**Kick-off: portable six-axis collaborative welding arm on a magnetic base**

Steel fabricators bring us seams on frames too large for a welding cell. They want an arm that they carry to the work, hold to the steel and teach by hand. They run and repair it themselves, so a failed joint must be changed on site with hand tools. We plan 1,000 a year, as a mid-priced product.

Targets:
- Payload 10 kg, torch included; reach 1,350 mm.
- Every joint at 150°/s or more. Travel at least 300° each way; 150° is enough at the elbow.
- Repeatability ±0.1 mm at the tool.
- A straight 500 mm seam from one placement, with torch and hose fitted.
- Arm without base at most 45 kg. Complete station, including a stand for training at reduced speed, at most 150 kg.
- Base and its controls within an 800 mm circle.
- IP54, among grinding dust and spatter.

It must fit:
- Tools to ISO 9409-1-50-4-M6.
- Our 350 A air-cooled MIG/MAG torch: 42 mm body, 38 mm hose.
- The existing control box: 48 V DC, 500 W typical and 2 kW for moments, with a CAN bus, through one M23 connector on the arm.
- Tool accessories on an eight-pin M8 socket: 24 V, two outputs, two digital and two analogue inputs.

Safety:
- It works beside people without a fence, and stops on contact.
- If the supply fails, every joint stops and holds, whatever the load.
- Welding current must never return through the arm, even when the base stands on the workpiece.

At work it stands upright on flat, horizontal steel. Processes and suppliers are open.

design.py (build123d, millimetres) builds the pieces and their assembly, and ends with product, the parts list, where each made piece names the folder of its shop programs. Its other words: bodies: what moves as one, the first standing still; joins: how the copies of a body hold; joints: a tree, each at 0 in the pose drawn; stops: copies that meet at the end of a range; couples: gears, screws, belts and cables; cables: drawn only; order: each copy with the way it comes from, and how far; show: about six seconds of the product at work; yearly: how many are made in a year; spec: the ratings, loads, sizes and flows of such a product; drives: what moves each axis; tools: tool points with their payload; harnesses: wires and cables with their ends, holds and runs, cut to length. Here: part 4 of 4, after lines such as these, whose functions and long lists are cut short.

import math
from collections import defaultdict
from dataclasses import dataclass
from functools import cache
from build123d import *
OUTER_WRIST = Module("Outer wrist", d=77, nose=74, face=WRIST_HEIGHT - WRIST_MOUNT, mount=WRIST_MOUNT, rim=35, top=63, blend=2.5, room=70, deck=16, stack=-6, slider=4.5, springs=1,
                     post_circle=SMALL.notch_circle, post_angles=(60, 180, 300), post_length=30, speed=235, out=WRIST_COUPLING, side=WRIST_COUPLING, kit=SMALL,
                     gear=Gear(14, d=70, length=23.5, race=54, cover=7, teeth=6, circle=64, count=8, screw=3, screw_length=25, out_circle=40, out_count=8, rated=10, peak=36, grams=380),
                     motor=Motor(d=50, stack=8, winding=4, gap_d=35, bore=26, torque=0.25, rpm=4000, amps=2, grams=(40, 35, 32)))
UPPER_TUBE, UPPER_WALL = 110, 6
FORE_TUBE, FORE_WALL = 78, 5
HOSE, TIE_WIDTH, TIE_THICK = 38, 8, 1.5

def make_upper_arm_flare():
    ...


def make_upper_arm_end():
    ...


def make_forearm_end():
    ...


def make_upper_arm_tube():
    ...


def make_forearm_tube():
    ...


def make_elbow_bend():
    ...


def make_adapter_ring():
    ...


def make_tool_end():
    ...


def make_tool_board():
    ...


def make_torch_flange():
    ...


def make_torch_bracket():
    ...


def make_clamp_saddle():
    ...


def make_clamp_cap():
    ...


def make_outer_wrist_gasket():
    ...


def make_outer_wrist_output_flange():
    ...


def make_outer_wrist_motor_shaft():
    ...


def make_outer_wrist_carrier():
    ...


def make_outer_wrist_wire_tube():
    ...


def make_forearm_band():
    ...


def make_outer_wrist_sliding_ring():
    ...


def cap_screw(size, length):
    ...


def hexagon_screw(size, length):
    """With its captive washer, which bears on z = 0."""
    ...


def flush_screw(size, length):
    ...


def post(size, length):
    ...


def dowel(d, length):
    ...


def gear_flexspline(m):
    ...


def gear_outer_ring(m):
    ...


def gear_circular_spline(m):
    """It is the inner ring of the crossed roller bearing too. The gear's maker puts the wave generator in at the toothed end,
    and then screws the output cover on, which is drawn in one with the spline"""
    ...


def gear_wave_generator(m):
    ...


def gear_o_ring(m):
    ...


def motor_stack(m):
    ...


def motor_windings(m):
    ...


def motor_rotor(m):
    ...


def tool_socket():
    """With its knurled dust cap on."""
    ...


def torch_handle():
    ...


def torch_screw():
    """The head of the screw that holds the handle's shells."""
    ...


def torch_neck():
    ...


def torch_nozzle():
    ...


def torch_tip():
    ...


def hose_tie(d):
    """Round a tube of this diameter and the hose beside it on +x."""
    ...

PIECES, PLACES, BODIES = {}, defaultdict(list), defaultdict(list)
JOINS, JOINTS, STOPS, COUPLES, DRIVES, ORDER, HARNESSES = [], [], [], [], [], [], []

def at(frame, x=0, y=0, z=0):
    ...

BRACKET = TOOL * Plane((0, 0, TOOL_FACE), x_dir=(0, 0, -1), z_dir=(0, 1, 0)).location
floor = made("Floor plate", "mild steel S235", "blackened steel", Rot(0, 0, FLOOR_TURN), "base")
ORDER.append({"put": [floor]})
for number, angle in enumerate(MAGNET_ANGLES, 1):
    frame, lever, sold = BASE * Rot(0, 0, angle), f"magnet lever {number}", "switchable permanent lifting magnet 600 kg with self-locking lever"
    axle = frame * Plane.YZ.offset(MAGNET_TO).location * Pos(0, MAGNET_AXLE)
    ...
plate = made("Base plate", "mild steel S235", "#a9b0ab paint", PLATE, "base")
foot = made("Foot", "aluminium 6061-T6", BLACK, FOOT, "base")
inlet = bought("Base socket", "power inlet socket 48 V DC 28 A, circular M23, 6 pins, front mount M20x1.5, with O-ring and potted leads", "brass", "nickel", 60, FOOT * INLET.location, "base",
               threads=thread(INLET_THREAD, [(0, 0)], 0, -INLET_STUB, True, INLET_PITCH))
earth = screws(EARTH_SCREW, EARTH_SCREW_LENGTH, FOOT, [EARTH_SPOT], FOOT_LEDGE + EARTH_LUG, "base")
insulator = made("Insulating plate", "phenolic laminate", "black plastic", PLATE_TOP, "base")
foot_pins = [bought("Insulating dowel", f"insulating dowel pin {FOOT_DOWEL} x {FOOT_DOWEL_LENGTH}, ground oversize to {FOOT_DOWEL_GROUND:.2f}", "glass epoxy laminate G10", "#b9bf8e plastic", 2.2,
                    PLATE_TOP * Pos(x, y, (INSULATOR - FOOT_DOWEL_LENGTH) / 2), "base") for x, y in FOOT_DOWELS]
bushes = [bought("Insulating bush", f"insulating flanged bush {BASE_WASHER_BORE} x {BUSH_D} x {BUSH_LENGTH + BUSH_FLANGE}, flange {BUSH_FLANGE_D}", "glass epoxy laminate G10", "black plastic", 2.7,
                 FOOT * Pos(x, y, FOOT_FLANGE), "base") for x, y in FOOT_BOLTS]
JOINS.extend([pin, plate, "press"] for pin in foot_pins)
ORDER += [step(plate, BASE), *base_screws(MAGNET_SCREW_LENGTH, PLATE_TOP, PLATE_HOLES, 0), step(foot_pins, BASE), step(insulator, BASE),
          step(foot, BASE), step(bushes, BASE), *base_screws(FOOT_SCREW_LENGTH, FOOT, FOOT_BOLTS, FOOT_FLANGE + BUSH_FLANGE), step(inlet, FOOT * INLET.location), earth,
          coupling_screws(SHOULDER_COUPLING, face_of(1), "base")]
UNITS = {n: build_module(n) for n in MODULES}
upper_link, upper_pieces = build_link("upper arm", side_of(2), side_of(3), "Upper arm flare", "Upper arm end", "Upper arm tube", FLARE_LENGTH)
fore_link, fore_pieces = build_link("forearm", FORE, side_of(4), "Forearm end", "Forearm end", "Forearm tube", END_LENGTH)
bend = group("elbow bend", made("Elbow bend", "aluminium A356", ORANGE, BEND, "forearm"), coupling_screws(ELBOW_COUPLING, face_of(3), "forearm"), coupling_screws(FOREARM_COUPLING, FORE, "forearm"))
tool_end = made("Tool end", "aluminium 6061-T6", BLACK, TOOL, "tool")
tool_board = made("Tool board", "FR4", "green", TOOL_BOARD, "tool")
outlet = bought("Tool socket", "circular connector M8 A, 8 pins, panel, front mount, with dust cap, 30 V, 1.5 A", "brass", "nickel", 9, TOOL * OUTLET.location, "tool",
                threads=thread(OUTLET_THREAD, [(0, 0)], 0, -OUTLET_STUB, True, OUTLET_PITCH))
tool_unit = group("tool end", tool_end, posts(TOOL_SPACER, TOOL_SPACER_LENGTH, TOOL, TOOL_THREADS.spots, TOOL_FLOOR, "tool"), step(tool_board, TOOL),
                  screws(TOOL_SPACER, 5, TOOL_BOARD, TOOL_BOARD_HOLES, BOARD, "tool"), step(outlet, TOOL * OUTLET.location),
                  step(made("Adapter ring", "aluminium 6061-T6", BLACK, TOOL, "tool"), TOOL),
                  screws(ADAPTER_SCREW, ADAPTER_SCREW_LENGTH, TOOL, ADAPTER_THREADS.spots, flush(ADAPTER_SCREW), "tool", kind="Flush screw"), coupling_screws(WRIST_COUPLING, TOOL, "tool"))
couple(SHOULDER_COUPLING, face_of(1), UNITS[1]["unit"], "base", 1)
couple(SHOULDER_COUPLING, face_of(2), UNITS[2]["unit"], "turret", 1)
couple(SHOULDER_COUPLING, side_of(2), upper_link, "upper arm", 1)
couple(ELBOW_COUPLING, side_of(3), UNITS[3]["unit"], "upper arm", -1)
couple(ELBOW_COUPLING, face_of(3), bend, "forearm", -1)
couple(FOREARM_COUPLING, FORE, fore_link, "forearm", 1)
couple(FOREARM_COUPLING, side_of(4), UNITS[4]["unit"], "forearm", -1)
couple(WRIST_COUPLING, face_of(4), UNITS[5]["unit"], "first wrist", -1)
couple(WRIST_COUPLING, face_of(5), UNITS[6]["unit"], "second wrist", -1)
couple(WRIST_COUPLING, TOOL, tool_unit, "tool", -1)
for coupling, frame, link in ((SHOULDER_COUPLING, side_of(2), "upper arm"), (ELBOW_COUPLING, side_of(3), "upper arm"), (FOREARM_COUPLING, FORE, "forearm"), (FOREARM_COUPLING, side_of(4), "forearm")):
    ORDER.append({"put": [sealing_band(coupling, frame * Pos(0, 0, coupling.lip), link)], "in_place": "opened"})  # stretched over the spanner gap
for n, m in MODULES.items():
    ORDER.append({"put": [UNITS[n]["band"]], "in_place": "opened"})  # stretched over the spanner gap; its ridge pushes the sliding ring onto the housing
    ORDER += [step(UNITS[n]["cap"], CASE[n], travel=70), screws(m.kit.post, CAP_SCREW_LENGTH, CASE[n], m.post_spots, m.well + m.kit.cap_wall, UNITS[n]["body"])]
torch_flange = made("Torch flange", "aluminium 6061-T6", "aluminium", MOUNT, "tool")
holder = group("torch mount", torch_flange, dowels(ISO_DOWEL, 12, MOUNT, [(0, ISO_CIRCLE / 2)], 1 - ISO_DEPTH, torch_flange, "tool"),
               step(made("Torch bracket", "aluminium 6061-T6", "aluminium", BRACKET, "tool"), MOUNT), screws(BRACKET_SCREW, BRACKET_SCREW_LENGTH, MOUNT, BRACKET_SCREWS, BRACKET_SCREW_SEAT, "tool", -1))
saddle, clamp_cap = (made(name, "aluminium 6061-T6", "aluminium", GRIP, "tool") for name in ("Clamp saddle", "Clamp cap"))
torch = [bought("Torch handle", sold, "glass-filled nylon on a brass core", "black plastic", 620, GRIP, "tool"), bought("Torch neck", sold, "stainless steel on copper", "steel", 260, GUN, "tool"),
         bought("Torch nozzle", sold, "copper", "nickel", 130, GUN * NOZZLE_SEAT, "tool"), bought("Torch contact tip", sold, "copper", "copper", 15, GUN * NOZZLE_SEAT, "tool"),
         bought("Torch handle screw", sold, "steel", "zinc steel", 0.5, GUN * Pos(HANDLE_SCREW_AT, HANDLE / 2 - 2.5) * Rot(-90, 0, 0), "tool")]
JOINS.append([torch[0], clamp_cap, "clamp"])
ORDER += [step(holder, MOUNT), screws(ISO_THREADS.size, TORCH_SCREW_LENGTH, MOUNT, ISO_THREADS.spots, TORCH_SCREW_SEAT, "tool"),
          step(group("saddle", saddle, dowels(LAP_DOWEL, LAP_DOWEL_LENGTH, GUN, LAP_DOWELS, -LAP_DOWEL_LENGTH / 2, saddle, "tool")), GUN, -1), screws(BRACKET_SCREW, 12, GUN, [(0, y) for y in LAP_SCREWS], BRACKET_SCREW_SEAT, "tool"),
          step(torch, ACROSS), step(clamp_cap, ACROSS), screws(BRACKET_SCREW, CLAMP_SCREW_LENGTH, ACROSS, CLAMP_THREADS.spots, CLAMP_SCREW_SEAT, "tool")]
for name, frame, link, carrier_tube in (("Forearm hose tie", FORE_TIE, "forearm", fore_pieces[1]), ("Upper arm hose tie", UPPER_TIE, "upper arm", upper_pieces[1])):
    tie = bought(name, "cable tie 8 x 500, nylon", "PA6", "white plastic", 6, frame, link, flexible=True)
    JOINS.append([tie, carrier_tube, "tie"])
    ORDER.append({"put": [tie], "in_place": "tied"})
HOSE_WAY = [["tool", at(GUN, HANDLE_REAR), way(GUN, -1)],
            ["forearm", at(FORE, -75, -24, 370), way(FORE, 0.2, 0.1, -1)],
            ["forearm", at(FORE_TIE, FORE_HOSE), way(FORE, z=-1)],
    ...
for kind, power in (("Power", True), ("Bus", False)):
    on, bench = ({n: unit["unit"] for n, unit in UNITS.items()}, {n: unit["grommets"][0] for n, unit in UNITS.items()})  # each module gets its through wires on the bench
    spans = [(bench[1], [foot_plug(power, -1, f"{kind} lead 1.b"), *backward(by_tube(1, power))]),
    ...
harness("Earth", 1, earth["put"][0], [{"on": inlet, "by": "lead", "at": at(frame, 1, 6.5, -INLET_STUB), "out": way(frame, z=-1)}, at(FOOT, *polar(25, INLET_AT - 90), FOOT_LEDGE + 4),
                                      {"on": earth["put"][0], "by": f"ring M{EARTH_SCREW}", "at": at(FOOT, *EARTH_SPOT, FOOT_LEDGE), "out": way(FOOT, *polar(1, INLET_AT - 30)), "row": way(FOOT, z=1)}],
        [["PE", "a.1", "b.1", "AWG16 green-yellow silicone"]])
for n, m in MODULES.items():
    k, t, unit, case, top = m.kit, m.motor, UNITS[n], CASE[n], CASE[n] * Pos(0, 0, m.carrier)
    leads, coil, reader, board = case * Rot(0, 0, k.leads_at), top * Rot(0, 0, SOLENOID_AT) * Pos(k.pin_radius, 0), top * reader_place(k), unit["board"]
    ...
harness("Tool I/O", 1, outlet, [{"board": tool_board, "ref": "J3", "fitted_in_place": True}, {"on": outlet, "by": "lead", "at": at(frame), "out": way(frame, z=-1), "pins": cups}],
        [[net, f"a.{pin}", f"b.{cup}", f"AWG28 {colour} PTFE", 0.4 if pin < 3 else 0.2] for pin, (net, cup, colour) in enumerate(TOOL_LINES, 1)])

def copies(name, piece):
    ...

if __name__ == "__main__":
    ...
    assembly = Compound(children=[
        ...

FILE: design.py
        *copies("Outer wrist gasket", make_outer_wrist_gasket()),  # Outer wrist gasket
        *copies("Outer wrist output flange", make_outer_wrist_output_flange()),  # Outer wrist output flange
        *copies("Outer wrist motor shaft", make_outer_wrist_motor_shaft()),  # Outer wrist motor shaft
        *copies("Outer wrist carrier", make_outer_wrist_carrier()),  # Outer wrist carrier
        *copies("Outer wrist wire tube", make_outer_wrist_wire_tube()),  # Outer wrist wire tube
        *copies("Outer wrist sliding ring", make_outer_wrist_sliding_ring()),  # Outer wrist sliding ring
        *copies("Outer wrist flexspline", gear_flexspline(OUTER_WRIST)),  # Outer wrist flexspline
        *copies("Outer wrist crossed roller ring", gear_outer_ring(OUTER_WRIST)),  # Outer wrist crossed roller ring
        *copies("Outer wrist circular spline", gear_circular_spline(OUTER_WRIST)),  # Outer wrist circular spline
        *copies("Outer wrist wave generator", gear_wave_generator(OUTER_WRIST)),  # Outer wrist wave generator
        *copies("Outer wrist O-ring", gear_o_ring(OUTER_WRIST)),  # Outer wrist O-ring
        *copies("Outer wrist stator stack", motor_stack(OUTER_WRIST)),  # Outer wrist stator stack
        *copies("Outer wrist stator windings", motor_windings(OUTER_WRIST)),  # Outer wrist stator windings
        *copies("Outer wrist rotor", motor_rotor(OUTER_WRIST)),  # Outer wrist rotor
        *copies("Hexagon screw M3x12", hexagon_screw(3, 12)),  # Hexagon screw M3x12
        *copies("Upper arm flare", make_upper_arm_flare()),  # Upper arm flare
        *copies("Upper arm tube", make_upper_arm_tube()),  # Upper arm tube
        *copies("Upper arm end", make_upper_arm_end()),  # Upper arm end
        *copies("Forearm end", make_forearm_end()),  # Forearm end
        *copies("Forearm tube", make_forearm_tube()),  # Forearm tube
        *copies("Elbow bend", make_elbow_bend()),  # Elbow bend
        *copies("Tool end", make_tool_end()),  # Tool end
        *copies("Tool board", make_tool_board()),  # Tool board
        *copies("Tool socket", tool_socket()),  # Tool socket
        *copies("Post M2.5x6", post(2.5, 6)),  # Post M2.5x6
        *copies("Cap screw M2.5x5", cap_screw(2.5, 5)),  # Cap screw M2.5x5
        *copies("Adapter ring", make_adapter_ring()),  # Adapter ring
        *copies("Flush screw M3x12", flush_screw(3, 12)),  # Flush screw M3x12
        *copies("Cap screw M3x8", cap_screw(3, 8)),  # Cap screw M3x8
        *copies("Forearm band", make_forearm_band()),  # Forearm band
        *copies("Torch flange", make_torch_flange()),  # Torch flange
        *copies("Dowel 6x12", dowel(6, 12)),  # Dowel 6x12
        *copies("Torch bracket", make_torch_bracket()),  # Torch bracket
        *copies("Cap screw M5x16", cap_screw(5, 16)),  # Cap screw M5x16
        *copies("Clamp saddle", make_clamp_saddle()),  # Clamp saddle
        *copies("Dowel 4x10", dowel(4, 10)),  # Dowel 4x10
        *copies("Clamp cap", make_clamp_cap()),  # Clamp cap
        *copies("Torch handle", torch_handle()),  # Torch handle
        *copies("Torch handle screw", torch_screw()),  # Torch handle screw
        *copies("Torch neck", torch_neck()),  # Torch neck
        *copies("Torch nozzle", torch_nozzle()),  # Torch nozzle
        *copies("Torch contact tip", torch_tip()),  # Torch contact tip
        *copies("Cap screw M6x12", cap_screw(6, 12)),  # Cap screw M6x12
        *copies("Cap screw M5x12", cap_screw(5, 12)),  # Cap screw M5x12
        *copies("Forearm hose tie", hose_tie(FORE_TUBE)),  # Forearm hose tie
        *copies("Upper arm hose tie", hose_tie(UPPER_TUBE)),  # Upper arm hose tie
    ])

def move_to(angles, seconds, **more):
    return {"move": {f"J{n}": angle for n, angle in enumerate(angles, 1)}, "seconds": seconds, **more}


APPROACH, RETRACT = (15.7, -21.3, -97.4, -6.6, -39.5, 1.9), (47.7, -39.4, -71.5, -0.6, -44.8, -29.8)
SEAM = [(14.5, -31.8, -95.5, -15.1, -39.3, 3.1), (26.3, -34.0, -92.2, -14.3, -41.4, -8.6), (36.6, -39.4, -83.6, -11.7, -43.1, -18.8), (45.0, -48.0, -69.2, -6.5, -44.4, -27.1)]
BASE_GRAMS, TORCH_GRAMS = 92000, 1500  # floor plate, magnets and base plate; torch and mount: estimates
product = {
    "name": "Collaborative welding arm on a magnetic base",
    "yearly": 1000,
    "pieces": PIECES,
    "bodies": dict(BODIES),
    "joins": JOINS,
    "joints": JOINTS,  # the ranges are the modules'; on this base the controller also keeps the links off the magnets, the floor and each other
    "stops": STOPS,
    "couples": COUPLES,
    # The drives have the gears' catalogue torques, but J1's peak is limited to what the magnets bear. With 10 kg at full reach J2, J3 and J5 hold 274, 115 and 13.5 N m: over rated and under peak.
    # Their gears allow 281, 140 and 14 N m on average, and their motors give 304, 170 and 18 N m through them without end.
    "drives": DRIVES,
    # Load diagram, tool included: 10 kg with its centre up to 40 mm off the tool face, 7 kg to 100 mm, 4.5 kg to 200 mm. That keeps J5 under its gear's 14 N m; the torch asks 4.4.
    # The controller refuses a load outside it, and each wrist board guards its winding by the measured phase currents (I squared t) and its own thermistor.
    "tools": [{"on": tool_end, "at": at(BRACKET), "payload_kg": 10}],
    # 48 V, 10.5 A typical and 42 A for moments, comes from the control box through the base socket. "Earth" bonds the socket's PE pin to the foot.
    # Mains, its fuse, the bond of 0 V to earth, the earth core's current sensor and the 48 V breaker (12 A, slow) are in that box, which is left out; the arm carries extra-low voltage only.
    # Emergency stop: the drives brake, then the box cuts 48 V and lays its 1.5 ohm braking resistor across the arm's supply. Under 37 V each board
    # shuts its gate drivers and drops its brake pin without its processor, and the brake's clutch slips until the joint stands.
    # The "Power" and "Bus" harnesses chain 48 V and CAN from the socket through the six drive boards to the tool board;
    # each wrist board takes 48 V in through a 5 A fuse and passes it on through one of 3.5 A.
    # Each drive board makes 12 V, 0.6 A (gate drivers, brake) and 3.3 V, 0.1 A (logic, encoders). Its bridge feeds the motor by "Motor n" on J5,
    # its brake switch the solenoid by "Brake n" on J6, both encoders report by "Encoder n" on J7, and the large motors' windings by "Thermistor n" on J9.
    # J8 stays free for the programmer.
    # The tool board makes 24 V, 0.5 A, and gives it with four digital and two analogue lines to the tool socket by "Tool I/O".
    "harnesses": HARNESSES,
    "cables": [{"d": HOSE, "finish": "black rubber", "through": HOSE_WAY}],
    "order": ORDER,
    "show": [move_to(APPROACH, 1.8), move_to(SEAM[0], 0.5), *(move_to(angles, 0.8, steady=True) for angles in SEAM[1:]), move_to(RETRACT, 0.5), move_to([0] * 6, 1.8)],
    "spec": {"grams": 38500 + BASE_GRAMS + TORCH_GRAMS, "volts": 48, "watts": 500, "ip": 54, "mates": [[tool_end, "PCD 50"]]},
}
